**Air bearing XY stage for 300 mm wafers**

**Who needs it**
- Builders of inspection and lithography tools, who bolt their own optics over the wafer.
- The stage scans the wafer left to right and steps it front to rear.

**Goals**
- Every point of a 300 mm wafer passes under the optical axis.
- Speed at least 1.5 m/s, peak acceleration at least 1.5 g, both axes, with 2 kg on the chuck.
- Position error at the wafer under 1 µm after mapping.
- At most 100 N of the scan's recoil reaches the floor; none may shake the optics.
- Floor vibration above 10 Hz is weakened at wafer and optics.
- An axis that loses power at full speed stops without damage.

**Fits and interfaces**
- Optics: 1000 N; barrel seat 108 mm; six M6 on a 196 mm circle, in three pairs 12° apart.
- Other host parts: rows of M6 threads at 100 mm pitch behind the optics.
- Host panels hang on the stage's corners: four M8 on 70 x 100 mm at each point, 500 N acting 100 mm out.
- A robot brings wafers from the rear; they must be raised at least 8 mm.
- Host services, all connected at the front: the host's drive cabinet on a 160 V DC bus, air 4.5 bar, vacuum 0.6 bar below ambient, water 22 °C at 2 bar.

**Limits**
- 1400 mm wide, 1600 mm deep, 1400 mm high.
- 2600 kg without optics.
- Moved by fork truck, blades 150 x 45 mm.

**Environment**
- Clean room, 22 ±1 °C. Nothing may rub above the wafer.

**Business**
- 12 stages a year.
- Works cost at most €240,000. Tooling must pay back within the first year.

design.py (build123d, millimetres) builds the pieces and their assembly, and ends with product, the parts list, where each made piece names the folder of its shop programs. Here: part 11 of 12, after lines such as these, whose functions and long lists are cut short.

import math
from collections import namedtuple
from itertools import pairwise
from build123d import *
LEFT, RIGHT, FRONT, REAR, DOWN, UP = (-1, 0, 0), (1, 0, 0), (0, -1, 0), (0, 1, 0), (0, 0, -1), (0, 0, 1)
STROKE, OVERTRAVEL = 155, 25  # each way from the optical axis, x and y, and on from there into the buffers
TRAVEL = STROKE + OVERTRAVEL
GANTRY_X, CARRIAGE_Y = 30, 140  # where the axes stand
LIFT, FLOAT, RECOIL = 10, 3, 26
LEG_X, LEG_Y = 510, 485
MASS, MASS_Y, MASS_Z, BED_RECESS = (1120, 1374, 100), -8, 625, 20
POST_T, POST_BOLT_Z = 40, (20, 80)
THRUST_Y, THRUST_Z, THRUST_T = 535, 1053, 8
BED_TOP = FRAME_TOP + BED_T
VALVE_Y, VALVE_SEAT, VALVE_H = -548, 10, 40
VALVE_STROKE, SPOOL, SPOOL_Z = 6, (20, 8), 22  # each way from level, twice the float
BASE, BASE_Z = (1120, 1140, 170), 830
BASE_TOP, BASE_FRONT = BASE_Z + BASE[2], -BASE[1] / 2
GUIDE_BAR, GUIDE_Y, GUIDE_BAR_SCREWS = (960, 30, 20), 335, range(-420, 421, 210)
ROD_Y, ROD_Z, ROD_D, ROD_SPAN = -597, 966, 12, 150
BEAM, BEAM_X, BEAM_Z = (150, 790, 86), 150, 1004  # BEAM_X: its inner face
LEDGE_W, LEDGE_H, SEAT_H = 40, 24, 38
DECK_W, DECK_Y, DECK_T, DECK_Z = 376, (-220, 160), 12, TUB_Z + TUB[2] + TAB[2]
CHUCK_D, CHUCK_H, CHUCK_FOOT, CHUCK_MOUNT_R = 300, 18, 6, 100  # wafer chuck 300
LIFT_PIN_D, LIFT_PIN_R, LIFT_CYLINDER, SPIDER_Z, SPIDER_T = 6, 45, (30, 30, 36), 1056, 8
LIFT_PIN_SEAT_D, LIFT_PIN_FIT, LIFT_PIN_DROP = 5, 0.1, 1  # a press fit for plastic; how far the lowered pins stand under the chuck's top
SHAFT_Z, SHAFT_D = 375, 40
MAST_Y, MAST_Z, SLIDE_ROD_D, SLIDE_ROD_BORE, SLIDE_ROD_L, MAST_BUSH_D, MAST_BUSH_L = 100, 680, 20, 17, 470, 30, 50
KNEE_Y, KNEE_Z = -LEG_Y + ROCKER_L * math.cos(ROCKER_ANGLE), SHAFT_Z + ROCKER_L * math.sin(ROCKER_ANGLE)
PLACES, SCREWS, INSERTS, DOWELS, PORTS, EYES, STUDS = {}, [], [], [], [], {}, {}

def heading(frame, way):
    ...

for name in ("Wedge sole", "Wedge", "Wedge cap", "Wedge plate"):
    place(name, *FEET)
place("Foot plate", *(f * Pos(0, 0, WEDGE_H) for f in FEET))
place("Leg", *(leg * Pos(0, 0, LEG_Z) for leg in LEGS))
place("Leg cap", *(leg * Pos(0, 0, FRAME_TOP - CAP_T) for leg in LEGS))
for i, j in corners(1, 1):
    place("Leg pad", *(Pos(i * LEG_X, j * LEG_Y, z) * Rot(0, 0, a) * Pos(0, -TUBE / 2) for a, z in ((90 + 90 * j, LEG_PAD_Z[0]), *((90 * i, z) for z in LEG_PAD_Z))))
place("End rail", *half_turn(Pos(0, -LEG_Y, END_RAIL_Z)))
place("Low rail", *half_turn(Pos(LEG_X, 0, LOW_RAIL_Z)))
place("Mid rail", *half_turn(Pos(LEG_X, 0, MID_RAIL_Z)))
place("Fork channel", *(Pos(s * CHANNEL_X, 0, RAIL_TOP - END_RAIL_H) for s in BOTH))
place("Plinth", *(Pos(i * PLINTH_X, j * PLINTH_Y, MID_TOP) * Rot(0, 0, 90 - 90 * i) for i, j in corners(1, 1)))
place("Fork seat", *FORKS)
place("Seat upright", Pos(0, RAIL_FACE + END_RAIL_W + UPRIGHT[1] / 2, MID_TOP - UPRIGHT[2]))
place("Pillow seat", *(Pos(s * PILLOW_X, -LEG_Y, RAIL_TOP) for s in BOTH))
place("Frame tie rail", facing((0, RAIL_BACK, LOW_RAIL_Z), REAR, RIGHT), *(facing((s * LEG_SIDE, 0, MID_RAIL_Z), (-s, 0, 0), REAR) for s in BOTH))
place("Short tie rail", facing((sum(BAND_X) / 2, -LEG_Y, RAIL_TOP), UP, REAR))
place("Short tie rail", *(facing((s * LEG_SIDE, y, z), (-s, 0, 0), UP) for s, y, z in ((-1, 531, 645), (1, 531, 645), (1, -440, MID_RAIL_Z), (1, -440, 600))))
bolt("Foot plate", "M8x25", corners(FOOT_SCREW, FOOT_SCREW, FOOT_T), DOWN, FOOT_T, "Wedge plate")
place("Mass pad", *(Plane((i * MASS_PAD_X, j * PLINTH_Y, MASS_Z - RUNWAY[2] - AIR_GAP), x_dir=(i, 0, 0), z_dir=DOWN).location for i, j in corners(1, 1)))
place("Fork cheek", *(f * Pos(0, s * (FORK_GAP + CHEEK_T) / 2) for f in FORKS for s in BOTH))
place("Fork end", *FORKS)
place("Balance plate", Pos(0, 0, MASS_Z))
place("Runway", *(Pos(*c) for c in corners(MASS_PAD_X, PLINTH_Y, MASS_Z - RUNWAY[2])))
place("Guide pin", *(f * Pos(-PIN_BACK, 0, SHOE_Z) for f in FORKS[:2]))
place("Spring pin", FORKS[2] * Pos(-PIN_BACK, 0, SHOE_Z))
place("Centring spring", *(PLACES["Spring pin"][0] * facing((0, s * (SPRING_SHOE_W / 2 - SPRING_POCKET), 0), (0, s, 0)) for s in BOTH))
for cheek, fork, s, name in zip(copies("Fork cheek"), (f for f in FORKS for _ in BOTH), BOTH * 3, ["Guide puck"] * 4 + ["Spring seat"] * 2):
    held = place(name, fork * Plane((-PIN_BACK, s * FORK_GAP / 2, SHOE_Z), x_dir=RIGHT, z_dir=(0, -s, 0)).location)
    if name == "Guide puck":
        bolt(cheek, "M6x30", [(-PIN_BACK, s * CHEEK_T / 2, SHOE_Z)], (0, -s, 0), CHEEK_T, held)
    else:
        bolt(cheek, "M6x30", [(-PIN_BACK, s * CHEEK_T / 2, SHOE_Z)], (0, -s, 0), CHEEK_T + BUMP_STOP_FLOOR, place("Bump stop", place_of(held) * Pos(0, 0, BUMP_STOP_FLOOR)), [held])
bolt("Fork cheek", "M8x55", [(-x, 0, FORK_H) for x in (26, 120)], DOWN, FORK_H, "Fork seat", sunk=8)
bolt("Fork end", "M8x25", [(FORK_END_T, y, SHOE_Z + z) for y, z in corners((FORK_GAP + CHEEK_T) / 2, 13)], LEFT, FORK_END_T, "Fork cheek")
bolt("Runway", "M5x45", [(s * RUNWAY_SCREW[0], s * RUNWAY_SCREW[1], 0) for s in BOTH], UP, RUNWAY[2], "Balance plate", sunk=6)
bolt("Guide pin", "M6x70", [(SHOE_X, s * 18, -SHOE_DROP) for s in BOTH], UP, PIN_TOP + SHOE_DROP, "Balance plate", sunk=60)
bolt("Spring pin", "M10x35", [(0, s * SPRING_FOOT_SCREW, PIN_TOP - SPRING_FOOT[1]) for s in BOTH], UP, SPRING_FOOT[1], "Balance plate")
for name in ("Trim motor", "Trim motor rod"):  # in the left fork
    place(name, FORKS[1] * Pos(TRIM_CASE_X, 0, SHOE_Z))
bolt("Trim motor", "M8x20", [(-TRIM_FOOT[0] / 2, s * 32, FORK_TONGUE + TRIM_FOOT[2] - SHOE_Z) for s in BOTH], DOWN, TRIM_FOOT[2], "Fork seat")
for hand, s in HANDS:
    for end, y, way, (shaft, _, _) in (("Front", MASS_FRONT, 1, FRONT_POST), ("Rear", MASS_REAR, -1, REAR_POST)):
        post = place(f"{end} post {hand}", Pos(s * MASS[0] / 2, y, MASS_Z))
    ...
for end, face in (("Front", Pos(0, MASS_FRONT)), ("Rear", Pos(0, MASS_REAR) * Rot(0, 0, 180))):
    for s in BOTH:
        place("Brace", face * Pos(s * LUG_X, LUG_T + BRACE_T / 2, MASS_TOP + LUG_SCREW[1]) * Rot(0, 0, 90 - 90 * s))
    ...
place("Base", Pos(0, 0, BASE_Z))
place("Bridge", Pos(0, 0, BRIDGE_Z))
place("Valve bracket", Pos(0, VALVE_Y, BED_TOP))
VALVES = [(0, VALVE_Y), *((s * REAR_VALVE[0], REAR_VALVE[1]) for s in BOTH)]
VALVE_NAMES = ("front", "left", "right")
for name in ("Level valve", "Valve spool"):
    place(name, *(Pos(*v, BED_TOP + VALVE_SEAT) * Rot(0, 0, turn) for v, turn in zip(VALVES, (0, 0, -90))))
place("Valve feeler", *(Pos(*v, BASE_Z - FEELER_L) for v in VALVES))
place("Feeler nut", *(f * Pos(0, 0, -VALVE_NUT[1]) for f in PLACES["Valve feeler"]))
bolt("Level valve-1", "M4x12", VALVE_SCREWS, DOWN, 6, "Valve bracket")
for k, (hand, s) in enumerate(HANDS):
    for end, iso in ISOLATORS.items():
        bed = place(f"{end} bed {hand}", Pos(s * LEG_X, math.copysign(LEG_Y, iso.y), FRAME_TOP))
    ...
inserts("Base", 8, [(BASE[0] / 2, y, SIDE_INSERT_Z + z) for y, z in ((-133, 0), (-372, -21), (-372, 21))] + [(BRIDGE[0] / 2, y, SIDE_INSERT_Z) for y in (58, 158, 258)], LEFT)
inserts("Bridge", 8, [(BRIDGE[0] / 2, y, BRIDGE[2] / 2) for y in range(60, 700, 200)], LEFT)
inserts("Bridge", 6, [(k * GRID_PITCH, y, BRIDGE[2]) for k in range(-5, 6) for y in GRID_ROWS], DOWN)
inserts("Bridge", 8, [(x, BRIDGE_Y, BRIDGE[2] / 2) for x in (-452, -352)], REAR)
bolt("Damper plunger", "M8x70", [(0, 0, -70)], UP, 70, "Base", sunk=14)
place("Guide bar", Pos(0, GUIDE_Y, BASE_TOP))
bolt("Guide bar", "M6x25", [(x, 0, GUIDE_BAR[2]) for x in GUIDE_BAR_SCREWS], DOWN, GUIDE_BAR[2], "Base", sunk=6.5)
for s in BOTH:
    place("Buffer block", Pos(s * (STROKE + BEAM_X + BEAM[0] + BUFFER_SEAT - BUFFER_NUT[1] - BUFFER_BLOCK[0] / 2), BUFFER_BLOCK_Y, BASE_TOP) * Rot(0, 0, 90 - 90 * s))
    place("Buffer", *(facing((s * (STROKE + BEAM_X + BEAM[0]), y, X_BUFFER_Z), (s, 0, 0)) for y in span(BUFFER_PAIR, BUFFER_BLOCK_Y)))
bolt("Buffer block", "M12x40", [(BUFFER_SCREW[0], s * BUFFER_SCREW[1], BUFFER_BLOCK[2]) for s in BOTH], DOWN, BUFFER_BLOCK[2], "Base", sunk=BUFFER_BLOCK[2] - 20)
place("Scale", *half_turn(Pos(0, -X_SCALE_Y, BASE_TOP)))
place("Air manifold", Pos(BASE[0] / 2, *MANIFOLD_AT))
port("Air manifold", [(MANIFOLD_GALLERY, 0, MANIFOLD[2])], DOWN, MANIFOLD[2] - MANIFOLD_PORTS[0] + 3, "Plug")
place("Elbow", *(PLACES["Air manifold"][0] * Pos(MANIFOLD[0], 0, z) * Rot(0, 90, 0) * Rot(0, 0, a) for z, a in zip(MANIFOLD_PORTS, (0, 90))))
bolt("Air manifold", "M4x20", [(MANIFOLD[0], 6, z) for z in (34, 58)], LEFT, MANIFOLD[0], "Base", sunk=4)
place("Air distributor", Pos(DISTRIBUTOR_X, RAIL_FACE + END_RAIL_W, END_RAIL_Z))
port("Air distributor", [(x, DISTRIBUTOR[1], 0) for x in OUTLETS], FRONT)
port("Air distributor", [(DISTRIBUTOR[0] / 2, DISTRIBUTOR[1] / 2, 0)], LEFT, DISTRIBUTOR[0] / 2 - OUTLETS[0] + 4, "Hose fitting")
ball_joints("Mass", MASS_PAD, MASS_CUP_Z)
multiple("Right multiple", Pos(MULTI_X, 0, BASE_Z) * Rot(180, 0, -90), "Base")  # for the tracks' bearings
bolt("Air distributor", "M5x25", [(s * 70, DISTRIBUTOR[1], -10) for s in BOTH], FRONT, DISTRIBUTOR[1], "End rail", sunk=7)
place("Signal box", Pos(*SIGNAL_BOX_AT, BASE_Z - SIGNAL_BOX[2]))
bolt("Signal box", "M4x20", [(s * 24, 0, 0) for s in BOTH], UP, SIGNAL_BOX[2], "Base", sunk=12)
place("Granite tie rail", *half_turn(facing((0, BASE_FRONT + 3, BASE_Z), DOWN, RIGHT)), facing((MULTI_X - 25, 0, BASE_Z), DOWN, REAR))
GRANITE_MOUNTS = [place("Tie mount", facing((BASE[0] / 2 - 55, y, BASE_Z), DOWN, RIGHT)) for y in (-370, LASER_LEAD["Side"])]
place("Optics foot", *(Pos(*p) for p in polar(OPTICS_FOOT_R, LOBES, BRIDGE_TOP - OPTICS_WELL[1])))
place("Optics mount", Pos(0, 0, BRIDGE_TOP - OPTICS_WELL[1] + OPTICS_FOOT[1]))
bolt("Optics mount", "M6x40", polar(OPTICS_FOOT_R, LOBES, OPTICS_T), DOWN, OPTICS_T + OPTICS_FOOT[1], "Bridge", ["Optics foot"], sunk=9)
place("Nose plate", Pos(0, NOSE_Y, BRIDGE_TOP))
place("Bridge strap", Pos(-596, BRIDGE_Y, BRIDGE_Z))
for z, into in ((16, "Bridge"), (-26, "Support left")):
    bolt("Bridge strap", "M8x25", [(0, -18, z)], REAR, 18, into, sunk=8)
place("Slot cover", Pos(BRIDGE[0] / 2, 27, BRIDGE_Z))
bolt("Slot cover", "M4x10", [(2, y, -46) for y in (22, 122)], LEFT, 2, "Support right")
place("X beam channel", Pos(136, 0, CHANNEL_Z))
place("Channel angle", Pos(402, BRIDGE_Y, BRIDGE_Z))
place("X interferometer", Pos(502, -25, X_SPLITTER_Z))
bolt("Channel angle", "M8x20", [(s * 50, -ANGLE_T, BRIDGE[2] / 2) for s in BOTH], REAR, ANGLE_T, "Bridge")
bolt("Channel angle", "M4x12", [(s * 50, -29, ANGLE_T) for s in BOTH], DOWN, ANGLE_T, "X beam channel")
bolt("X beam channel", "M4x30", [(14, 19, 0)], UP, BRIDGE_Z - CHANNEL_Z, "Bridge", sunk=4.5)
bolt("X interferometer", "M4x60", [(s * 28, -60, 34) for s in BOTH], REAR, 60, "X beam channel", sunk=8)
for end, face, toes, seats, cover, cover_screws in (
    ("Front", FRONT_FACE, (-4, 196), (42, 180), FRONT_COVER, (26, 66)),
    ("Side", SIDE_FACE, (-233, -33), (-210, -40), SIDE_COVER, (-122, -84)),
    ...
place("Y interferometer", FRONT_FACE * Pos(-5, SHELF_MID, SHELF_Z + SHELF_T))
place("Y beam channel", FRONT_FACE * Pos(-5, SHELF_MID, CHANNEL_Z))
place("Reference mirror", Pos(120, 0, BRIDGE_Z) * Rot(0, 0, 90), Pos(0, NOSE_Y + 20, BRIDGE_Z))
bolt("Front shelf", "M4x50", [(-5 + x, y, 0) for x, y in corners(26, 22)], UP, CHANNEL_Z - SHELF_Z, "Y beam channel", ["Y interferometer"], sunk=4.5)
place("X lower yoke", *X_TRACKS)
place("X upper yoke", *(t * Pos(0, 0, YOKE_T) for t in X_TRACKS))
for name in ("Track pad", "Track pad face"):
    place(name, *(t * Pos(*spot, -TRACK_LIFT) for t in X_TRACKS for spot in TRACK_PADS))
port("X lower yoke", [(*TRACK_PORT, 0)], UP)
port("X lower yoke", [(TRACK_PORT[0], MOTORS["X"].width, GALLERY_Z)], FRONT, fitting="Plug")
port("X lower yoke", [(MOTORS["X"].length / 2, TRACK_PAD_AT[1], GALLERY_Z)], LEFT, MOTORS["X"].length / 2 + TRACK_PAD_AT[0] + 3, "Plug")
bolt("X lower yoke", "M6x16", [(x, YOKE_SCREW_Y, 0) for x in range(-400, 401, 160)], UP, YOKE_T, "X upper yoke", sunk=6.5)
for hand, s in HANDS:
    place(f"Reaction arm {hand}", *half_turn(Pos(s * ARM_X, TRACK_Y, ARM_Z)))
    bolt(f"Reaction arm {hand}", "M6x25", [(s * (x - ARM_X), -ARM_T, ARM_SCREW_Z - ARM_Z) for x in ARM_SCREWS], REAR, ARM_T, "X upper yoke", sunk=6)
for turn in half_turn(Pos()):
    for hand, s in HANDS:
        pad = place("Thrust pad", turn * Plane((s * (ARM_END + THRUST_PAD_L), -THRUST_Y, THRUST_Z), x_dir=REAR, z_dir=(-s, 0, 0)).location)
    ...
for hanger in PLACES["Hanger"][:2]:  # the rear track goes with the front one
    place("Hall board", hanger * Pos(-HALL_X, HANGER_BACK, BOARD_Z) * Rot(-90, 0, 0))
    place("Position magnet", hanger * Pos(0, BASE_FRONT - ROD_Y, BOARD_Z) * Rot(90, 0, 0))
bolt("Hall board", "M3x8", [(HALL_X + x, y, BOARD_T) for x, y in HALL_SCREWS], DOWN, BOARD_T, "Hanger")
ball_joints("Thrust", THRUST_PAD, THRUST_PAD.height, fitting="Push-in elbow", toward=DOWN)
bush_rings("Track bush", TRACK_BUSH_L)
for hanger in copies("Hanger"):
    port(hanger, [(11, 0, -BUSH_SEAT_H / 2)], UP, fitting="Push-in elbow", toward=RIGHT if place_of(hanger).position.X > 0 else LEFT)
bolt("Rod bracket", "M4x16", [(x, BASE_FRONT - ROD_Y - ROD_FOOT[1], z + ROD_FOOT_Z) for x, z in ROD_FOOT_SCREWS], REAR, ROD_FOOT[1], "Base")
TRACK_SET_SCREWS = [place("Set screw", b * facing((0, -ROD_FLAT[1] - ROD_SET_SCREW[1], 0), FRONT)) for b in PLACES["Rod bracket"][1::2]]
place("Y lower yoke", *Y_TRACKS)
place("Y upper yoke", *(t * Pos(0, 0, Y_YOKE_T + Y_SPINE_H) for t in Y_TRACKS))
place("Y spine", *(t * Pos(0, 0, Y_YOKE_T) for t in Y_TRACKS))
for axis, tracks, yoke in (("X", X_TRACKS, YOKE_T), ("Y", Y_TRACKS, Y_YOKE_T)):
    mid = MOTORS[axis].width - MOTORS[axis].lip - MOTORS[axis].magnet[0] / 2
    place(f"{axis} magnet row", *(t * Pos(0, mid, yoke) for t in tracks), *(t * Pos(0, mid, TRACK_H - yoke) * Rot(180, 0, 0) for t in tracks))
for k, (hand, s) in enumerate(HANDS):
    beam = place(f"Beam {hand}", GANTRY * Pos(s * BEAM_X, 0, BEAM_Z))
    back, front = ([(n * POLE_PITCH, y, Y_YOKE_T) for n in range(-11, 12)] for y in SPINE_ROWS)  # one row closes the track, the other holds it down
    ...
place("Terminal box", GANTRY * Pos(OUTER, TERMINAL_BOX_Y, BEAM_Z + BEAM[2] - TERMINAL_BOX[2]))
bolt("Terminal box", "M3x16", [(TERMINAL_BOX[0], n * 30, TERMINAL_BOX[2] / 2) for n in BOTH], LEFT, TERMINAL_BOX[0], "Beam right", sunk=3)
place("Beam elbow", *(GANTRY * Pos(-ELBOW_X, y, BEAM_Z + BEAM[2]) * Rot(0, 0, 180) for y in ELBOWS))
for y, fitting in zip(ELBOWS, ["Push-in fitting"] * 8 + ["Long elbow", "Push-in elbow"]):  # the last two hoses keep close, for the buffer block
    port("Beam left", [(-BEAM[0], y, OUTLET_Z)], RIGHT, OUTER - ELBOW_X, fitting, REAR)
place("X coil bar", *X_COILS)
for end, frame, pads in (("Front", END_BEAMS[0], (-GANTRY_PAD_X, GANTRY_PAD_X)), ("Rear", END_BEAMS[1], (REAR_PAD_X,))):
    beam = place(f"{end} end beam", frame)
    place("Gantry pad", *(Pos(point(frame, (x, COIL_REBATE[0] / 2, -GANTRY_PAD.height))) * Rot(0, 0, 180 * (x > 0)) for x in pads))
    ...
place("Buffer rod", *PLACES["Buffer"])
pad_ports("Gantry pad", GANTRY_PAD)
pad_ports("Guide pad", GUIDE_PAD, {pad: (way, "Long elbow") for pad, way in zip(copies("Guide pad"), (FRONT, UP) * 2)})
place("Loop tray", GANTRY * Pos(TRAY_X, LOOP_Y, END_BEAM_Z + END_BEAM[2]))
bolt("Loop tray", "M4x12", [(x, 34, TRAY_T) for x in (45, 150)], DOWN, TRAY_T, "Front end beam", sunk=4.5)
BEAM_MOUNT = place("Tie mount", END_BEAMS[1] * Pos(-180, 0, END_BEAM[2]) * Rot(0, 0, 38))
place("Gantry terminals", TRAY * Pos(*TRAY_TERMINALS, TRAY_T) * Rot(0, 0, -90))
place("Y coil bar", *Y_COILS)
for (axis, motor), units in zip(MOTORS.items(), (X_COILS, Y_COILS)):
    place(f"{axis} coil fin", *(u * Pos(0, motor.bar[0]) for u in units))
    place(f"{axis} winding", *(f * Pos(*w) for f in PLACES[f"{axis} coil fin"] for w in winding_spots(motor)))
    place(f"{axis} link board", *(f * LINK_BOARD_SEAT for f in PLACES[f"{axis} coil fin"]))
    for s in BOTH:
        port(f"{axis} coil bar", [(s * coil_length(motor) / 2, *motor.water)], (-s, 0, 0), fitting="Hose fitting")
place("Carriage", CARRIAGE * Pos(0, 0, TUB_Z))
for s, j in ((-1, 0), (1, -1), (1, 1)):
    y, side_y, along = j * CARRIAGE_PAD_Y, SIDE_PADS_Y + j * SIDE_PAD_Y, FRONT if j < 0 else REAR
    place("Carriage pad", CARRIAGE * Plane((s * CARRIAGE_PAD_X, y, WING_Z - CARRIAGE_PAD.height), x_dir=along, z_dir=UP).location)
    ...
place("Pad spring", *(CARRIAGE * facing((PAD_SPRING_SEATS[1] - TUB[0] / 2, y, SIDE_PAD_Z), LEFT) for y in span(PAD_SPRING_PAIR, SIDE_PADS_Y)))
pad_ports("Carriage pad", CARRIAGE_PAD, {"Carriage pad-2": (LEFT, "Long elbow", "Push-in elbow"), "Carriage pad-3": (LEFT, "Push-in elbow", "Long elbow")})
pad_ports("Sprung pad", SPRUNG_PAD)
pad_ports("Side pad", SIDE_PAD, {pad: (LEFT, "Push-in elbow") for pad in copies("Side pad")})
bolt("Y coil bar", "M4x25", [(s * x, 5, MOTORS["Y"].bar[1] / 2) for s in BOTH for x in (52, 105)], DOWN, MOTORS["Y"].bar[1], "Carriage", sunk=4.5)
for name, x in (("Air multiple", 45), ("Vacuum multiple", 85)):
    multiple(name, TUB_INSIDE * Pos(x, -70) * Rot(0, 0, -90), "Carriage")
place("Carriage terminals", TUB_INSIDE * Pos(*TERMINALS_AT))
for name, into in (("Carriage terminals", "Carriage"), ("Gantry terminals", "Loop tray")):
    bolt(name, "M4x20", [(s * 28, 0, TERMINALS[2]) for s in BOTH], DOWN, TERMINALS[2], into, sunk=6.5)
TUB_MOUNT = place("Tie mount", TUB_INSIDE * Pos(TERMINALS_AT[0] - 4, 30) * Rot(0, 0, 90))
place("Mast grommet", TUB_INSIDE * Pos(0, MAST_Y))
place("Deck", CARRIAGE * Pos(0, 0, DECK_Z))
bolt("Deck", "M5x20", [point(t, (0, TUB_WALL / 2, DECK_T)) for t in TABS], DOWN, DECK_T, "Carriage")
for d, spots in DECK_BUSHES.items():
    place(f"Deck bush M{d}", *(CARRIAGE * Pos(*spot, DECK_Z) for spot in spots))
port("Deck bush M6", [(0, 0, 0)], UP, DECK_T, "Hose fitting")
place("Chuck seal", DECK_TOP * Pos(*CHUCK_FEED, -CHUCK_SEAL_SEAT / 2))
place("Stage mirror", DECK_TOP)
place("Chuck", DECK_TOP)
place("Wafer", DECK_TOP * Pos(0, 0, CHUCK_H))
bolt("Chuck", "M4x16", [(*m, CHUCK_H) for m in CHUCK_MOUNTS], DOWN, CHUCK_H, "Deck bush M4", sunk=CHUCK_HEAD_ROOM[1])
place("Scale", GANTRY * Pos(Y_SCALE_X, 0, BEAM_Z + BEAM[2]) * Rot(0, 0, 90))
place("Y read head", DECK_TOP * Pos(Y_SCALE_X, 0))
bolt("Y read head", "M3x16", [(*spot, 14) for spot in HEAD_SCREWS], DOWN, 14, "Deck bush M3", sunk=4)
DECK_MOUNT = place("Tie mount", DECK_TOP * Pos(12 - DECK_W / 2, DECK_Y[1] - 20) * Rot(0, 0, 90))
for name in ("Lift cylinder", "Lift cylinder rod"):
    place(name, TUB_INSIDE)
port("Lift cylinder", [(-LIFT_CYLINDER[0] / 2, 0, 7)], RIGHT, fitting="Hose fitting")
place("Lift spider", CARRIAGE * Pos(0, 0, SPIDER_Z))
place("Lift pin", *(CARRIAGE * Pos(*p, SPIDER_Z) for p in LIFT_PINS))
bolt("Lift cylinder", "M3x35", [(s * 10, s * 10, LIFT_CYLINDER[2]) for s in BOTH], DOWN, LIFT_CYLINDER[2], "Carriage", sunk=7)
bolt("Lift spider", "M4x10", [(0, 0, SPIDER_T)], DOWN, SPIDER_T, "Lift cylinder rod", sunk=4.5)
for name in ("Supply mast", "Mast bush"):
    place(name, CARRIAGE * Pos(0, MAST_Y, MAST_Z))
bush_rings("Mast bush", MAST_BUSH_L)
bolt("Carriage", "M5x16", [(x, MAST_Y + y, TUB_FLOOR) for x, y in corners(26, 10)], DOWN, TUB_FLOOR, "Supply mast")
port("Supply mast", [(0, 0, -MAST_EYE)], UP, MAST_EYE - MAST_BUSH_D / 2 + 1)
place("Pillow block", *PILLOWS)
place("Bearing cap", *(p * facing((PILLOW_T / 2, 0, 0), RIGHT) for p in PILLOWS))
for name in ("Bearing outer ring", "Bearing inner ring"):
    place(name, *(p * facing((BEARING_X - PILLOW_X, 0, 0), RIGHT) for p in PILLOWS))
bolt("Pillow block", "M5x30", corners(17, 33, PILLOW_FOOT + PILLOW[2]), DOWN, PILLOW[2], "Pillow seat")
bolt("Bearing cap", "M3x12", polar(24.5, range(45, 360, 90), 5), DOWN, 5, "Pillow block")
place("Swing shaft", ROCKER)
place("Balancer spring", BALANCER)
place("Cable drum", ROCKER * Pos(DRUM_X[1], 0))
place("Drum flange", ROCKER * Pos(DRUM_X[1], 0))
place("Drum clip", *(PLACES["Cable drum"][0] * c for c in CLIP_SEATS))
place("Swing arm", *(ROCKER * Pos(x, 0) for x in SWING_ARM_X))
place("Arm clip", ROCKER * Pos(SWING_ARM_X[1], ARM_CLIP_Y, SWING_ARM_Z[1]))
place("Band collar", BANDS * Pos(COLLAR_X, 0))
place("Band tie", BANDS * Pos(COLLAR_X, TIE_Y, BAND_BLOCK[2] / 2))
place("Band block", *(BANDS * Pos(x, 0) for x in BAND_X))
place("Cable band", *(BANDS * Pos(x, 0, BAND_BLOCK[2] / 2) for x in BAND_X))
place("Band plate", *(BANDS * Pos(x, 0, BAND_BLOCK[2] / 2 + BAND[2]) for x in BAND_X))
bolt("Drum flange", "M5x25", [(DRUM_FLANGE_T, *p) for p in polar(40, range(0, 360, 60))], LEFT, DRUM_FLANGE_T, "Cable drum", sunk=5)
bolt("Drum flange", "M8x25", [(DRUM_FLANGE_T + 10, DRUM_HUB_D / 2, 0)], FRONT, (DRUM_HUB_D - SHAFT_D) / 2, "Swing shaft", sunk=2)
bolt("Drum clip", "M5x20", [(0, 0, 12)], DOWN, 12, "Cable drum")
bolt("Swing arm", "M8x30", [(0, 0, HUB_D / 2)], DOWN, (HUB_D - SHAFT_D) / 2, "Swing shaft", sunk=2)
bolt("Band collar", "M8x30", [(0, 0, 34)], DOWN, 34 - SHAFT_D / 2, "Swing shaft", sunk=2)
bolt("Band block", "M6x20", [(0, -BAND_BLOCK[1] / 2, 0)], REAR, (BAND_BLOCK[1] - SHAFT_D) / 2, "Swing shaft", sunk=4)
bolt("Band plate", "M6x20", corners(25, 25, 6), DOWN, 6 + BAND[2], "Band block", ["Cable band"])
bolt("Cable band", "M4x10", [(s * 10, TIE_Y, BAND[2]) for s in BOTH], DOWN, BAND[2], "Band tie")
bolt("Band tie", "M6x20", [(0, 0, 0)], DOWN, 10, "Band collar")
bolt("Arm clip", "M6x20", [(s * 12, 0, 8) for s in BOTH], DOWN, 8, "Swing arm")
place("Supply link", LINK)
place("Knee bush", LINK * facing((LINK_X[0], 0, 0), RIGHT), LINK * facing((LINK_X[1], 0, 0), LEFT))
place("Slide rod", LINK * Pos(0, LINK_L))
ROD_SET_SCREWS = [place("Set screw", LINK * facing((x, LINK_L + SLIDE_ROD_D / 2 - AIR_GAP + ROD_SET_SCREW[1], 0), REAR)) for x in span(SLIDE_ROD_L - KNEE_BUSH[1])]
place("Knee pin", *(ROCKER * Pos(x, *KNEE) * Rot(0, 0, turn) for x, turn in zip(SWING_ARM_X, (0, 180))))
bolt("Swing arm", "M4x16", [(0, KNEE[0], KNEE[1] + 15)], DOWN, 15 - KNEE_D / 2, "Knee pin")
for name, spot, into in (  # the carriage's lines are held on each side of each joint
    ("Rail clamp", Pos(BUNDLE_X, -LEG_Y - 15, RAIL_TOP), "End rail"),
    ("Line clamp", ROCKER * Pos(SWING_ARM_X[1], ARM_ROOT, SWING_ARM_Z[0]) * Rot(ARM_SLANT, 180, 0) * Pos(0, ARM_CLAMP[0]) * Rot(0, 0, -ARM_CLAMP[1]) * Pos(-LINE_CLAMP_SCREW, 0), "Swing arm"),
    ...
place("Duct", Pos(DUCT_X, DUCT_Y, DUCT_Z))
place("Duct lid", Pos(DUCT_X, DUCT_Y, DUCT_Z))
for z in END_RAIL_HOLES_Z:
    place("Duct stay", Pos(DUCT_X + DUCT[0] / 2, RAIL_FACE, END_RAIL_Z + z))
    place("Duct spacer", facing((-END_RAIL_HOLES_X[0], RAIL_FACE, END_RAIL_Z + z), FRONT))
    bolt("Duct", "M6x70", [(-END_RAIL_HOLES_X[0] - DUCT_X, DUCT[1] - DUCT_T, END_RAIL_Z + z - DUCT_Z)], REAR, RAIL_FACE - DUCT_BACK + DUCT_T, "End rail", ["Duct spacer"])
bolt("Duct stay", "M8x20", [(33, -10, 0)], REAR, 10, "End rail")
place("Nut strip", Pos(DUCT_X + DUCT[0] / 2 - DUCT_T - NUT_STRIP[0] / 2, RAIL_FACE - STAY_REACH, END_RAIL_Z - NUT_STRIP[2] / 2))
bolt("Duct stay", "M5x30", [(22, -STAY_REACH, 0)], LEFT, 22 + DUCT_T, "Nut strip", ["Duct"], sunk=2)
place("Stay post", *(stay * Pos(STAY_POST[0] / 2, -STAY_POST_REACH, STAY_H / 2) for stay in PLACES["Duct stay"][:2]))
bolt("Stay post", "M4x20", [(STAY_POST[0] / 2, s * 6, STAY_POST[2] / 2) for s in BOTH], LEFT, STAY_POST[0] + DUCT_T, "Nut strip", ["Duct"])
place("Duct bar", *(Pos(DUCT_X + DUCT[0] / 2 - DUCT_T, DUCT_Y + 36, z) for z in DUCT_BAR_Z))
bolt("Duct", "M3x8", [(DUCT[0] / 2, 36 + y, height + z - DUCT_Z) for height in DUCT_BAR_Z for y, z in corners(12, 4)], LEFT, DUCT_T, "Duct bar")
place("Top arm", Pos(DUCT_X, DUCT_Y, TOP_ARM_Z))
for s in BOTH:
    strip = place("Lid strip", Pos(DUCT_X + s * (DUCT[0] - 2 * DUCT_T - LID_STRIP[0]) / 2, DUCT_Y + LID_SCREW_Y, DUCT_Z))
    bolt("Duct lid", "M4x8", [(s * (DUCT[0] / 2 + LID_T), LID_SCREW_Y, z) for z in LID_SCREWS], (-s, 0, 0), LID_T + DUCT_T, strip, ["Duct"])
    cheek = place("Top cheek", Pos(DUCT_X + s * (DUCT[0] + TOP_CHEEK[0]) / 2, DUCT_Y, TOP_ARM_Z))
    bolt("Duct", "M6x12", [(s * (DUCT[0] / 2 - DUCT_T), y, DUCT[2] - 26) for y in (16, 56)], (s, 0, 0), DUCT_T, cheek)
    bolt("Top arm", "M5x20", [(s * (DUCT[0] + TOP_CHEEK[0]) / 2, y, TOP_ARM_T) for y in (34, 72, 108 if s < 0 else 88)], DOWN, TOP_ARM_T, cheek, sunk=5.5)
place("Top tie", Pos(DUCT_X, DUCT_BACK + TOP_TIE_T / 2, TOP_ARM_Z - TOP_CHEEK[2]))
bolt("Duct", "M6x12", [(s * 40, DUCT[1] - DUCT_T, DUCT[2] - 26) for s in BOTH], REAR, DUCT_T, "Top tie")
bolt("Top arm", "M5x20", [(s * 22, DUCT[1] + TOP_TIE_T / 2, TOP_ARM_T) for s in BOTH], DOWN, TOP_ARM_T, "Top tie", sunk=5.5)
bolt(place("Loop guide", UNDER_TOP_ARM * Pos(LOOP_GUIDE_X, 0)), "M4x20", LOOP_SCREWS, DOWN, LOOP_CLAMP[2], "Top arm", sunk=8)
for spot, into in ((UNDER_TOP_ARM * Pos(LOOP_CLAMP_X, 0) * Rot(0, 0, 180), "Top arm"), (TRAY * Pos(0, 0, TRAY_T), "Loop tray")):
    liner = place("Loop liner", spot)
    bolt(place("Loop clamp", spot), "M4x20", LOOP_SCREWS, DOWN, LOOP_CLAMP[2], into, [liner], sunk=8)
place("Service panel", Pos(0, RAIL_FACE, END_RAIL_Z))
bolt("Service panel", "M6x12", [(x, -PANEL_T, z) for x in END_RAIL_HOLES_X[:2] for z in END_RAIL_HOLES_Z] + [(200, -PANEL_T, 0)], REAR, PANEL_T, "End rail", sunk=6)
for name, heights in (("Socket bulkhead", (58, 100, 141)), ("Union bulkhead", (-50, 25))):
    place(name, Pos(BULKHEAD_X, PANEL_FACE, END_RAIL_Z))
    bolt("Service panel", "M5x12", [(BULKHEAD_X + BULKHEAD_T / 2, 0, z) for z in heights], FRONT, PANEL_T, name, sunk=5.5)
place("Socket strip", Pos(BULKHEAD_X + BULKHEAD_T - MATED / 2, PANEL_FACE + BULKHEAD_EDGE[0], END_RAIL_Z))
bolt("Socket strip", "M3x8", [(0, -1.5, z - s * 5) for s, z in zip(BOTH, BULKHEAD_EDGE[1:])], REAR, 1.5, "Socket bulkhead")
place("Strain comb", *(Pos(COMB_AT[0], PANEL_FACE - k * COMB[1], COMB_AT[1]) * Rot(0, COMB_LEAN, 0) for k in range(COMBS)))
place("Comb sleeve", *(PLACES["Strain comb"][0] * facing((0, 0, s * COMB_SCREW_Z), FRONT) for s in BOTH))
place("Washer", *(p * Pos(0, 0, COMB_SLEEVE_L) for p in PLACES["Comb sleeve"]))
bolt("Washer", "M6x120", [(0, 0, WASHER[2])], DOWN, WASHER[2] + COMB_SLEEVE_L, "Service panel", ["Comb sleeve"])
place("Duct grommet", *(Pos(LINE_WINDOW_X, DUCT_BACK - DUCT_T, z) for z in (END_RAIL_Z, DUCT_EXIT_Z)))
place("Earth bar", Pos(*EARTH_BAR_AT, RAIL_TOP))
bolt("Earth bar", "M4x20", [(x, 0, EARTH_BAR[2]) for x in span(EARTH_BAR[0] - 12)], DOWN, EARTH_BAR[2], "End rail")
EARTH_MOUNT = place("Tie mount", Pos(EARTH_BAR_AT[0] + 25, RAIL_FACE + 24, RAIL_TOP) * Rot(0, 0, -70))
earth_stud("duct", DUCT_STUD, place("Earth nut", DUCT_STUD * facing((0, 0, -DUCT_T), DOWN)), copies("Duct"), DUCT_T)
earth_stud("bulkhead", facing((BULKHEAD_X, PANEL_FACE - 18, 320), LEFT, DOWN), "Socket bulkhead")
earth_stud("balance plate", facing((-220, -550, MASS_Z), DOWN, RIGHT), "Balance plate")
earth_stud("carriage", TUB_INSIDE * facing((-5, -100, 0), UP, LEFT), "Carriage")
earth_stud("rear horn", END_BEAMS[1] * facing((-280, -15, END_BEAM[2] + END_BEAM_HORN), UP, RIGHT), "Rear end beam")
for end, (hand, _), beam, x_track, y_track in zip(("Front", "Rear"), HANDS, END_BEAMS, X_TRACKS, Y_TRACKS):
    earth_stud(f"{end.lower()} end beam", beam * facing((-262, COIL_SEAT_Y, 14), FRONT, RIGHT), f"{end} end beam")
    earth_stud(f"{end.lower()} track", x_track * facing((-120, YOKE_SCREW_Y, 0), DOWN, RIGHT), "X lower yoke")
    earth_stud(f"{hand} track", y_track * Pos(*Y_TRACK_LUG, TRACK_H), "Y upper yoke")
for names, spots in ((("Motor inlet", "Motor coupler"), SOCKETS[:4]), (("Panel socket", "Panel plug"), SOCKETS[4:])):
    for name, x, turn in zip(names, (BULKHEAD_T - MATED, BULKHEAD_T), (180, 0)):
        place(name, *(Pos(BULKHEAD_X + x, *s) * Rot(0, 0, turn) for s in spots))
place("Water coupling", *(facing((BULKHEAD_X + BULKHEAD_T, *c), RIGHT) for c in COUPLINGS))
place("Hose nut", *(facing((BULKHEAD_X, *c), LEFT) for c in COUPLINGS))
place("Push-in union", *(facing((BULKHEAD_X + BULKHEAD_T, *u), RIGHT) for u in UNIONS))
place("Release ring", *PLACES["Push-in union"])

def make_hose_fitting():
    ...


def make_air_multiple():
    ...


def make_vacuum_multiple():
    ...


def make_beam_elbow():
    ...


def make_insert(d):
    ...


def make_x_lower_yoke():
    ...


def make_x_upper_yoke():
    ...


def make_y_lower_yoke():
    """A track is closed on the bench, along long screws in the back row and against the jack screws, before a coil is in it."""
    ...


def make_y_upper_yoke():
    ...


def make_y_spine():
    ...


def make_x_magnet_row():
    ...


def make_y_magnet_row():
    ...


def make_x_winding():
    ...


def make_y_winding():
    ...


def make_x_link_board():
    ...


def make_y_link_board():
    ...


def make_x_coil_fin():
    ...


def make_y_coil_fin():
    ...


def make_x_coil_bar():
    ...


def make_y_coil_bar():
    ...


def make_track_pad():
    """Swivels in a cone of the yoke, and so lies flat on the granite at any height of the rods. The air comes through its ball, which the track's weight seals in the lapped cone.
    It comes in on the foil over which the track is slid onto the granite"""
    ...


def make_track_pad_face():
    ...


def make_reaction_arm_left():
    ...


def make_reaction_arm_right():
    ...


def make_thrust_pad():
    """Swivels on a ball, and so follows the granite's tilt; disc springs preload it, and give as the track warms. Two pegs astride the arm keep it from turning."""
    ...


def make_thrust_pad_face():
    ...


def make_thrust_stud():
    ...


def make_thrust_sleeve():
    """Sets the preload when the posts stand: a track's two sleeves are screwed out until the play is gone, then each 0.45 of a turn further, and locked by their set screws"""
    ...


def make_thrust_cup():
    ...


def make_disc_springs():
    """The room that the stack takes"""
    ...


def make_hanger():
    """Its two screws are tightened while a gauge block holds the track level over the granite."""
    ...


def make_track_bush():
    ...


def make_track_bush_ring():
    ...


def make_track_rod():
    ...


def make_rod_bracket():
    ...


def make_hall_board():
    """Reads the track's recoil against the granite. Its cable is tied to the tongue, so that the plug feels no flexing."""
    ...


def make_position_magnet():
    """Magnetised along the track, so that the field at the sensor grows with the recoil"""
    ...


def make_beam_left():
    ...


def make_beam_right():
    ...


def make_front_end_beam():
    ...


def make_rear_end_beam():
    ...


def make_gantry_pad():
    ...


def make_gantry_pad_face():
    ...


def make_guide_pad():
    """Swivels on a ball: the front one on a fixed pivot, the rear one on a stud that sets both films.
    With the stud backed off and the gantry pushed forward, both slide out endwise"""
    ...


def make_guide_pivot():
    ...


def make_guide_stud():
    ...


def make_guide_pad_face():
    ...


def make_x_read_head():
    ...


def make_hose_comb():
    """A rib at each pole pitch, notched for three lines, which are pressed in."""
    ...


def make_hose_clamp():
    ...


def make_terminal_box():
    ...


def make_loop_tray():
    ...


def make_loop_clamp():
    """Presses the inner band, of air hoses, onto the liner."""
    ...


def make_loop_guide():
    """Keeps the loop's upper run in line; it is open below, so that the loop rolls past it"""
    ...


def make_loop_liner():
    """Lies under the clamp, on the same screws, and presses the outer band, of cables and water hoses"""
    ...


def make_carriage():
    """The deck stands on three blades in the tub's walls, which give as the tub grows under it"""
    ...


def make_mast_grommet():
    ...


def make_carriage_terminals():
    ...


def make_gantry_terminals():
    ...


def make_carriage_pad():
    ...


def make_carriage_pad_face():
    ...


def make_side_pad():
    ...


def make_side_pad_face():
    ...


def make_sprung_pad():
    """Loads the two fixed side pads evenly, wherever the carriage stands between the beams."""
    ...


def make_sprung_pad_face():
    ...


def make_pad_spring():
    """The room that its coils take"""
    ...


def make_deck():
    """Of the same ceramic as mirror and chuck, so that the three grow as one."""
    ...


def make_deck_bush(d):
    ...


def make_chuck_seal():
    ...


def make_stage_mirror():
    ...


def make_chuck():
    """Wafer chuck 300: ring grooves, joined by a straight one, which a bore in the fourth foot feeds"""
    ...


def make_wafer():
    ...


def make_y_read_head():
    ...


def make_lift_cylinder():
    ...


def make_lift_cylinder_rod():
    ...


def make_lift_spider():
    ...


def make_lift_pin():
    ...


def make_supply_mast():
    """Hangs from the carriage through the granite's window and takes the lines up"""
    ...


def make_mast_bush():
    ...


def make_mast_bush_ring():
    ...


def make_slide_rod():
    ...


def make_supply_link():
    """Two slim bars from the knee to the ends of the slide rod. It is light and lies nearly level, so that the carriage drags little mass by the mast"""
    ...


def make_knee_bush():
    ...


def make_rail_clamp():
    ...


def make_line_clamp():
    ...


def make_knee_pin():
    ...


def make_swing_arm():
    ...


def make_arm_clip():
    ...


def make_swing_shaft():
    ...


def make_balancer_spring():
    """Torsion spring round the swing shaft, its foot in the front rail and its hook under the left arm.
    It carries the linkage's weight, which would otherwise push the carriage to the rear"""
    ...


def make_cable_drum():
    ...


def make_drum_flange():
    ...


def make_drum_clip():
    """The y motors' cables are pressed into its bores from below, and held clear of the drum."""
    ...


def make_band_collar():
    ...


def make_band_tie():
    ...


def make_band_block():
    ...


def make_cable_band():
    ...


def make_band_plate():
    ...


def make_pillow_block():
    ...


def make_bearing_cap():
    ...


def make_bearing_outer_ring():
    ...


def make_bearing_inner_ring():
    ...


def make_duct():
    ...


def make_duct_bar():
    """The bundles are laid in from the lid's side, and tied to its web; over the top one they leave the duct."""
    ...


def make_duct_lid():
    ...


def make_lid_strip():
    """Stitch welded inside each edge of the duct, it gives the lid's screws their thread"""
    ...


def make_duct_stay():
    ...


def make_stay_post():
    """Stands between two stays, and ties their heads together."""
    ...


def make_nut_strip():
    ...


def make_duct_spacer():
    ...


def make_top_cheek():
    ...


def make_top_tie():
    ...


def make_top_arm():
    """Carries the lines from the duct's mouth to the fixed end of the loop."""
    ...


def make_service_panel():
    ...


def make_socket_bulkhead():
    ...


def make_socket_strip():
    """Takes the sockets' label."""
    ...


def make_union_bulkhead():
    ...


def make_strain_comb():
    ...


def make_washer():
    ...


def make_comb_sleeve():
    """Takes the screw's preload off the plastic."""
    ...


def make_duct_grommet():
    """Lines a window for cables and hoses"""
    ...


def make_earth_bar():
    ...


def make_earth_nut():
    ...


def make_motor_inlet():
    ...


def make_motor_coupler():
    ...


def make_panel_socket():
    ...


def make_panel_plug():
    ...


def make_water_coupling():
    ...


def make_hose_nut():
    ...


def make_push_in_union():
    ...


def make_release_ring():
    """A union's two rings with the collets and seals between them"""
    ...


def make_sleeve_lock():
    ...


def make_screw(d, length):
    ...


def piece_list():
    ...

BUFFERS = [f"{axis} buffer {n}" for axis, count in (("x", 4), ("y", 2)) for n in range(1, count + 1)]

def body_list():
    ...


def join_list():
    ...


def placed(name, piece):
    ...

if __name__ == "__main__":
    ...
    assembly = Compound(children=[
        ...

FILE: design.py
        *placed("X lower yoke", make_x_lower_yoke()),  # X lower yoke
        *placed("X upper yoke", make_x_upper_yoke()),  # X upper yoke
        *placed("Track pad", make_track_pad()),  # Track pad
        *placed("Track pad face", make_track_pad_face()),  # Track pad face
        *placed("Reaction arm left", make_reaction_arm_left()),  # Reaction arm left
        *placed("Reaction arm right", make_reaction_arm_right()),  # Reaction arm right
        *placed("Thrust pad", make_thrust_pad()),  # Thrust pad
        *placed("Thrust stud", make_thrust_stud()),  # Thrust stud
        *placed("Thrust sleeve", make_thrust_sleeve()),  # Thrust sleeve
        *placed("Sleeve lock", make_sleeve_lock()),  # Sleeve lock
        *placed("Thrust cup", make_thrust_cup()),  # Thrust cup
        *placed("Disc springs", make_disc_springs()),  # Disc springs
        *placed("Thrust pad face", make_thrust_pad_face()),  # Thrust pad face
        *placed("Track rod", make_track_rod()),  # Track rod
        *placed("Track bush", make_track_bush()),  # Track bush
        *placed("Track bush ring", make_track_bush_ring()),  # Track bush ring
        *placed("Hanger", make_hanger()),  # Hanger
        *placed("Rod bracket", make_rod_bracket()),  # Rod bracket
        *placed("Hall board", make_hall_board()),  # Hall board
        *placed("Position magnet", make_position_magnet()),  # Position magnet
        *placed("Y spine", make_y_spine()),  # Y spine
        *placed("Y lower yoke", make_y_lower_yoke()),  # Y lower yoke
        *placed("Y upper yoke", make_y_upper_yoke()),  # Y upper yoke
        *placed("X magnet row", make_x_magnet_row()),  # X magnet row
        *placed("Y magnet row", make_y_magnet_row()),  # Y magnet row
        *placed("Beam left", make_beam_left()),  # Beam left
        *placed("Guide pad", make_guide_pad()),  # Guide pad
        *placed("Guide pivot", make_guide_pivot()),  # Guide pivot
        *placed("Guide stud", make_guide_stud()),  # Guide stud
        *placed("Guide pad face", make_guide_pad_face()),  # Guide pad face
        *placed("Hose comb", make_hose_comb()),  # Hose comb
        *placed("Terminal box", make_terminal_box()),  # Terminal box
        *placed("Hose clamp", make_hose_clamp()),  # Hose clamp
        *placed("Beam right", make_beam_right()),  # Beam right
        *placed("Beam elbow", make_beam_elbow()),  # Beam elbow
        *placed("X coil bar", make_x_coil_bar()),  # X coil bar
        *placed("Front end beam", make_front_end_beam()),  # Front end beam
        *placed("Gantry pad", make_gantry_pad()),  # Gantry pad
        *placed("Gantry pad face", make_gantry_pad_face()),  # Gantry pad face
        *placed("X read head", make_x_read_head()),  # X read head
        *placed("Rear end beam", make_rear_end_beam()),  # Rear end beam
        *placed("Loop tray", make_loop_tray()),  # Loop tray
        *placed("Y coil bar", make_y_coil_bar()),  # Y coil bar
        *placed("X coil fin", make_x_coil_fin()),  # X coil fin
        *placed("X winding", make_x_winding()),  # X winding
        *placed("X link board", make_x_link_board()),  # X link board
        *placed("Hose fitting", make_hose_fitting()),  # Hose fitting
        *placed("Y coil fin", make_y_coil_fin()),  # Y coil fin
        *placed("Y winding", make_y_winding()),  # Y winding
        *placed("Y link board", make_y_link_board()),  # Y link board
        *placed("Carriage", make_carriage()),  # Carriage
        *placed("Carriage pad", make_carriage_pad()),  # Carriage pad
        *placed("Carriage pad face", make_carriage_pad_face()),  # Carriage pad face
        *placed("Sprung pad", make_sprung_pad()),  # Sprung pad
        *placed("Sprung pad face", make_sprung_pad_face()),  # Sprung pad face
        *placed("Side pad", make_side_pad()),  # Side pad
        *placed("Side pad face", make_side_pad_face()),  # Side pad face
        *placed("Pad spring", make_pad_spring()),  # Pad spring
        *placed("Air multiple", make_air_multiple()),  # Air multiple
        *placed("Vacuum multiple", make_vacuum_multiple()),  # Vacuum multiple
        *placed("Carriage terminals", make_carriage_terminals()),  # Carriage terminals
        *placed("Gantry terminals", make_gantry_terminals()),  # Gantry terminals
        *placed("Mast grommet", make_mast_grommet()),  # Mast grommet
        *placed("Deck", make_deck()),  # Deck
        *placed("Deck bush M6", make_deck_bush(6)),  # Deck bush M6
        *placed("Deck bush M4", make_deck_bush(4)),  # Deck bush M4
        *placed("Deck bush M3", make_deck_bush(3)),  # Deck bush M3
        *placed("Chuck seal", make_chuck_seal()),  # Chuck seal
        *placed("Stage mirror", make_stage_mirror()),  # Stage mirror
        *placed("Chuck", make_chuck()),  # Chuck
        *placed("Wafer", make_wafer()),  # Wafer
        *placed("Y read head", make_y_read_head()),  # Y read head
        *placed("Lift cylinder", make_lift_cylinder()),  # Lift cylinder
        *placed("Lift cylinder rod", make_lift_cylinder_rod()),  # Lift cylinder rod
        *placed("Lift spider", make_lift_spider()),  # Lift spider
        *placed("Lift pin", make_lift_pin()),  # Lift pin
        *placed("Supply mast", make_supply_mast()),  # Supply mast
        *placed("Mast bush", make_mast_bush()),  # Mast bush
        *placed("Mast bush ring", make_mast_bush_ring()),  # Mast bush ring
        *placed("Pillow block", make_pillow_block()),  # Pillow block
        *placed("Bearing cap", make_bearing_cap()),  # Bearing cap
        *placed("Bearing outer ring", make_bearing_outer_ring()),  # Bearing outer ring
        *placed("Bearing inner ring", make_bearing_inner_ring()),  # Bearing inner ring
        *placed("Swing shaft", make_swing_shaft()),  # Swing shaft
        *placed("Balancer spring", make_balancer_spring()),  # Balancer spring
        *placed("Cable drum", make_cable_drum()),  # Cable drum
        *placed("Drum flange", make_drum_flange()),  # Drum flange
        *placed("Drum clip", make_drum_clip()),  # Drum clip
        *placed("Swing arm", make_swing_arm()),  # Swing arm
        *placed("Arm clip", make_arm_clip()),  # Arm clip
        *placed("Band collar", make_band_collar()),  # Band collar
        *placed("Band tie", make_band_tie()),  # Band tie
        *placed("Band block", make_band_block()),  # Band block
        *placed("Cable band", make_cable_band()),  # Cable band
        *placed("Band plate", make_band_plate()),  # Band plate
        *placed("Supply link", make_supply_link()),  # Supply link
        *placed("Knee pin", make_knee_pin()),  # Knee pin
        *placed("Knee bush", make_knee_bush()),  # Knee bush
        *placed("Slide rod", make_slide_rod()),  # Slide rod
        *placed("Line clamp", make_line_clamp()),  # Line clamp
        *placed("Rail clamp", make_rail_clamp()),  # Rail clamp
        *placed("Duct", make_duct()),  # Duct
        *placed("Duct lid", make_duct_lid()),  # Duct lid
        *placed("Lid strip", make_lid_strip()),  # Lid strip
        *placed("Duct stay", make_duct_stay()),  # Duct stay
        *placed("Stay post", make_stay_post()),  # Stay post
        *placed("Duct spacer", make_duct_spacer()),  # Duct spacer
        *placed("Nut strip", make_nut_strip()),  # Nut strip
        *placed("Duct bar", make_duct_bar()),  # Duct bar
        *placed("Top arm", make_top_arm()),  # Top arm
        *placed("Top cheek", make_top_cheek()),  # Top cheek
        *placed("Loop clamp", make_loop_clamp()),  # Loop clamp
        *placed("Loop guide", make_loop_guide()),  # Loop guide
        *placed("Loop liner", make_loop_liner()),  # Loop liner
        *placed("Service panel", make_service_panel()),  # Service panel
        *placed("Socket bulkhead", make_socket_bulkhead()),  # Socket bulkhead
        *placed("Union bulkhead", make_union_bulkhead()),  # Union bulkhead
        *placed("Strain comb", make_strain_comb()),  # Strain comb
        *placed("Comb sleeve", make_comb_sleeve()),  # Comb sleeve
        *placed("Washer", make_washer()),  # Washer
        *placed("Duct grommet", make_duct_grommet()),  # Duct grommet
        *placed("Earth bar", make_earth_bar()),  # Earth bar
        *placed("Earth nut", make_earth_nut()),  # Earth nut
        *placed("Socket strip", make_socket_strip()),  # Socket strip
        *placed("Top tie", make_top_tie()),  # Top tie
        *placed("Motor inlet", make_motor_inlet()),  # Motor inlet
        *placed("Motor coupler", make_motor_coupler()),  # Motor coupler
        *placed("Panel socket", make_panel_socket()),  # Panel socket
        *placed("Panel plug", make_panel_plug()),  # Panel plug
        *placed("Water coupling", make_water_coupling()),  # Water coupling
        *placed("Hose nut", make_hose_nut()),  # Hose nut
        *placed("Push-in union", make_push_in_union()),  # Push-in union
        *placed("Release ring", make_release_ring()),  # Release ring
        *placed("Insert M4", make_insert(4)),  # Insert M4
        *placed("Insert M6", make_insert(6)),  # Insert M6
        *placed("Insert M8", make_insert(8)),  # Insert M8
        *placed("Insert M12", make_insert(12)),  # Insert M12
        *placed("Insert M16", make_insert(16)),  # Insert M16
        *placed("Screw M3x8", make_screw(3, 8)),  # Screw M3x8
        *placed("Screw M3x12", make_screw(3, 12)),  # Screw M3x12
        *placed("Screw M3x16", make_screw(3, 16)),  # Screw M3x16
        *placed("Screw M3x25", make_screw(3, 25)),  # Screw M3x25
        *placed("Screw M3x35", make_screw(3, 35)),  # Screw M3x35
        *placed("Screw M4x8", make_screw(4, 8)),  # Screw M4x8
        *placed("Screw M4x10", make_screw(4, 10)),  # Screw M4x10
        *placed("Screw M4x12", make_screw(4, 12)),  # Screw M4x12
        *placed("Screw M4x16", make_screw(4, 16)),  # Screw M4x16
        *placed("Screw M4x20", make_screw(4, 20)),  # Screw M4x20
        *placed("Screw M4x25", make_screw(4, 25)),  # Screw M4x25
        *placed("Screw M4x30", make_screw(4, 30)),  # Screw M4x30
        *placed("Screw M4x50", make_screw(4, 50)),  # Screw M4x50
        *placed("Screw M4x60", make_screw(4, 60)),  # Screw M4x60
        *placed("Screw M5x12", make_screw(5, 12)),  # Screw M5x12
        *placed("Screw M5x16", make_screw(5, 16)),  # Screw M5x16
        *placed("Screw M5x20", make_screw(5, 20)),  # Screw M5x20
        *placed("Screw M5x25", make_screw(5, 25)),  # Screw M5x25
        *placed("Screw M5x30", make_screw(5, 30)),  # Screw M5x30
        *placed("Screw M5x45", make_screw(5, 45)),  # Screw M5x45
        *placed("Screw M5x55", make_screw(5, 55)),  # Screw M5x55
        *placed("Screw M6x12", make_screw(6, 12)),  # Screw M6x12
        *placed("Screw M6x16", make_screw(6, 16)),  # Screw M6x16
        *placed("Screw M6x20", make_screw(6, 20)),  # Screw M6x20
        *placed("Screw M6x25", make_screw(6, 25)),  # Screw M6x25
        *placed("Screw M6x30", make_screw(6, 30)),  # Screw M6x30
        *placed("Screw M6x40", make_screw(6, 40)),  # Screw M6x40
        *placed("Screw M6x50", make_screw(6, 50)),  # Screw M6x50
        *placed("Screw M6x55", make_screw(6, 55)),  # Screw M6x55
        *placed("Screw M6x70", make_screw(6, 70)),  # Screw M6x70
        *placed("Screw M6x120", make_screw(6, 120)),  # Screw M6x120
        *placed("Screw M8x20", make_screw(8, 20)),  # Screw M8x20
        *placed("Screw M8x25", make_screw(8, 25)),  # Screw M8x25
        *placed("Screw M8x30", make_screw(8, 30)),  # Screw M8x30
        *placed("Screw M8x55", make_screw(8, 55)),  # Screw M8x55
        *placed("Screw M8x65", make_screw(8, 65)),  # Screw M8x65
        *placed("Screw M8x70", make_screw(8, 70)),  # Screw M8x70
        *placed("Screw M8x90", make_screw(8, 90)),  # Screw M8x90
        *placed("Screw M10x35", make_screw(10, 35)),  # Screw M10x35
        *placed("Screw M12x40", make_screw(12, 40)),  # Screw M12x40
        *placed("Screw M12x220", make_screw(12, 220)),  # Screw M12x220
    ])

    product = {
        "name": "Dynamic air bearing wafer stage",
        "yearly": 12,
        "pieces": piece_list(),
        "bodies": body_list(),
        "joins": join_list(),

        "joints": [
            # The membranes also let the granite tilt and sway a little, and each valve levels its own corner
            {"name": "float", "type": "slide", "on": "frame", "moves": "granite", "at": [0, 0, BASE_Z], "axis": UP, "range": [-FLOAT, FLOAT]},
            {"name": "recoil", "type": "slide", "on": "frame", "moves": "balance mass", "at": [0, 0, MASS_Z], "axis": RIGHT, "range": [-RECOIL, RECOIL]},
            {"name": "front track", "type": "slide", "on": "granite", "moves": "front track", "at": [0, ROD_Y, ROD_Z], "axis": RIGHT, "range": [-RECOIL, RECOIL]},
            {"name": "rear track", "type": "slide", "on": "granite", "moves": "rear track", "at": [0, -ROD_Y, ROD_Z], "axis": RIGHT, "range": [-RECOIL, RECOIL]},
            {"name": "x axis", "type": "slide", "on": "granite", "moves": "gantry", "at": [GANTRY_X, GUIDE_Y, BASE_TOP], "axis": RIGHT, "range": [-TRAVEL - GANTRY_X, TRAVEL - GANTRY_X]},
            {"name": "y axis", "type": "slide", "on": "gantry", "moves": "carriage", "at": [GANTRY_X, CARRIAGE_Y, BEAM_Z + LEDGE_H], "axis": REAR, "range": [-TRAVEL - CARRIAGE_Y, TRAVEL - CARRIAGE_Y], "after": {"float": 0}},
            {"name": "wafer lift", "type": "slide", "on": "carriage", "moves": "lifter", "at": [GANTRY_X, CARRIAGE_Y, SPIDER_Z], "axis": UP, "range": [0, LIFT]},
            # The pins raise the wafer, and the host's robot takes it out to the rear
            {"name": "wafer", "type": "slide", "on": "carriage", "moves": "wafer", "at": [GANTRY_X, CARRIAGE_Y, DECK_Z + DECK_T + CHUCK_H], "axis": UP, "range": [0, LIFT - LIFT_PIN_DROP], "loose": True},
            # Rocker and wrist go only as far as the carriage takes them, and don't turn all round
            {"name": "rocker", "type": "hinge", "on": "frame", "moves": "rocker", "at": [0, -LEG_Y, SHAFT_Z], "axis": RIGHT},
            {"name": "wrist", "type": "turn-slide", "on": "carriage", "moves": "link", "at": [GANTRY_X, CARRIAGE_Y + MAST_Y, MAST_Z], "axis": RIGHT},
            *({"name": f"{where} valve", "type": "slide", "on": "frame", "moves": f"{where} spool", "at": [*at, BED_TOP + VALVE_SEAT + SPOOL_Z], "axis": UP, "range": [-VALVE_STROKE, VALVE_STROKE]} for where, at in zip(VALVE_NAMES, VALVES)),
            *(
                {"name": name, "type": "slide", "on": "granite" if name[0] == "x" else "gantry", "moves": name, "at": spot.position, "axis": heading(spot, UP), "range": [0, OVERTRAVEL]}
                for name, spot in zip(BUFFERS, PLACES["Buffer"])
            ),
        ],
        "loops": [
            {"between": ["link", "rocker"], "at": [0, KNEE_Y, KNEE_Z], "axis": RIGHT},
            {"between": ["balance mass", "front track"], "type": "slot", "at": [MASS[0] / 2 + POST_T, -THRUST_Y, THRUST_Z], "axis": REAR, "along": UP},
            {"between": ["balance mass", "rear track"], "type": "slot", "at": [MASS[0] / 2 + POST_T, THRUST_Y, THRUST_Z], "axis": REAR, "along": UP},
        ],
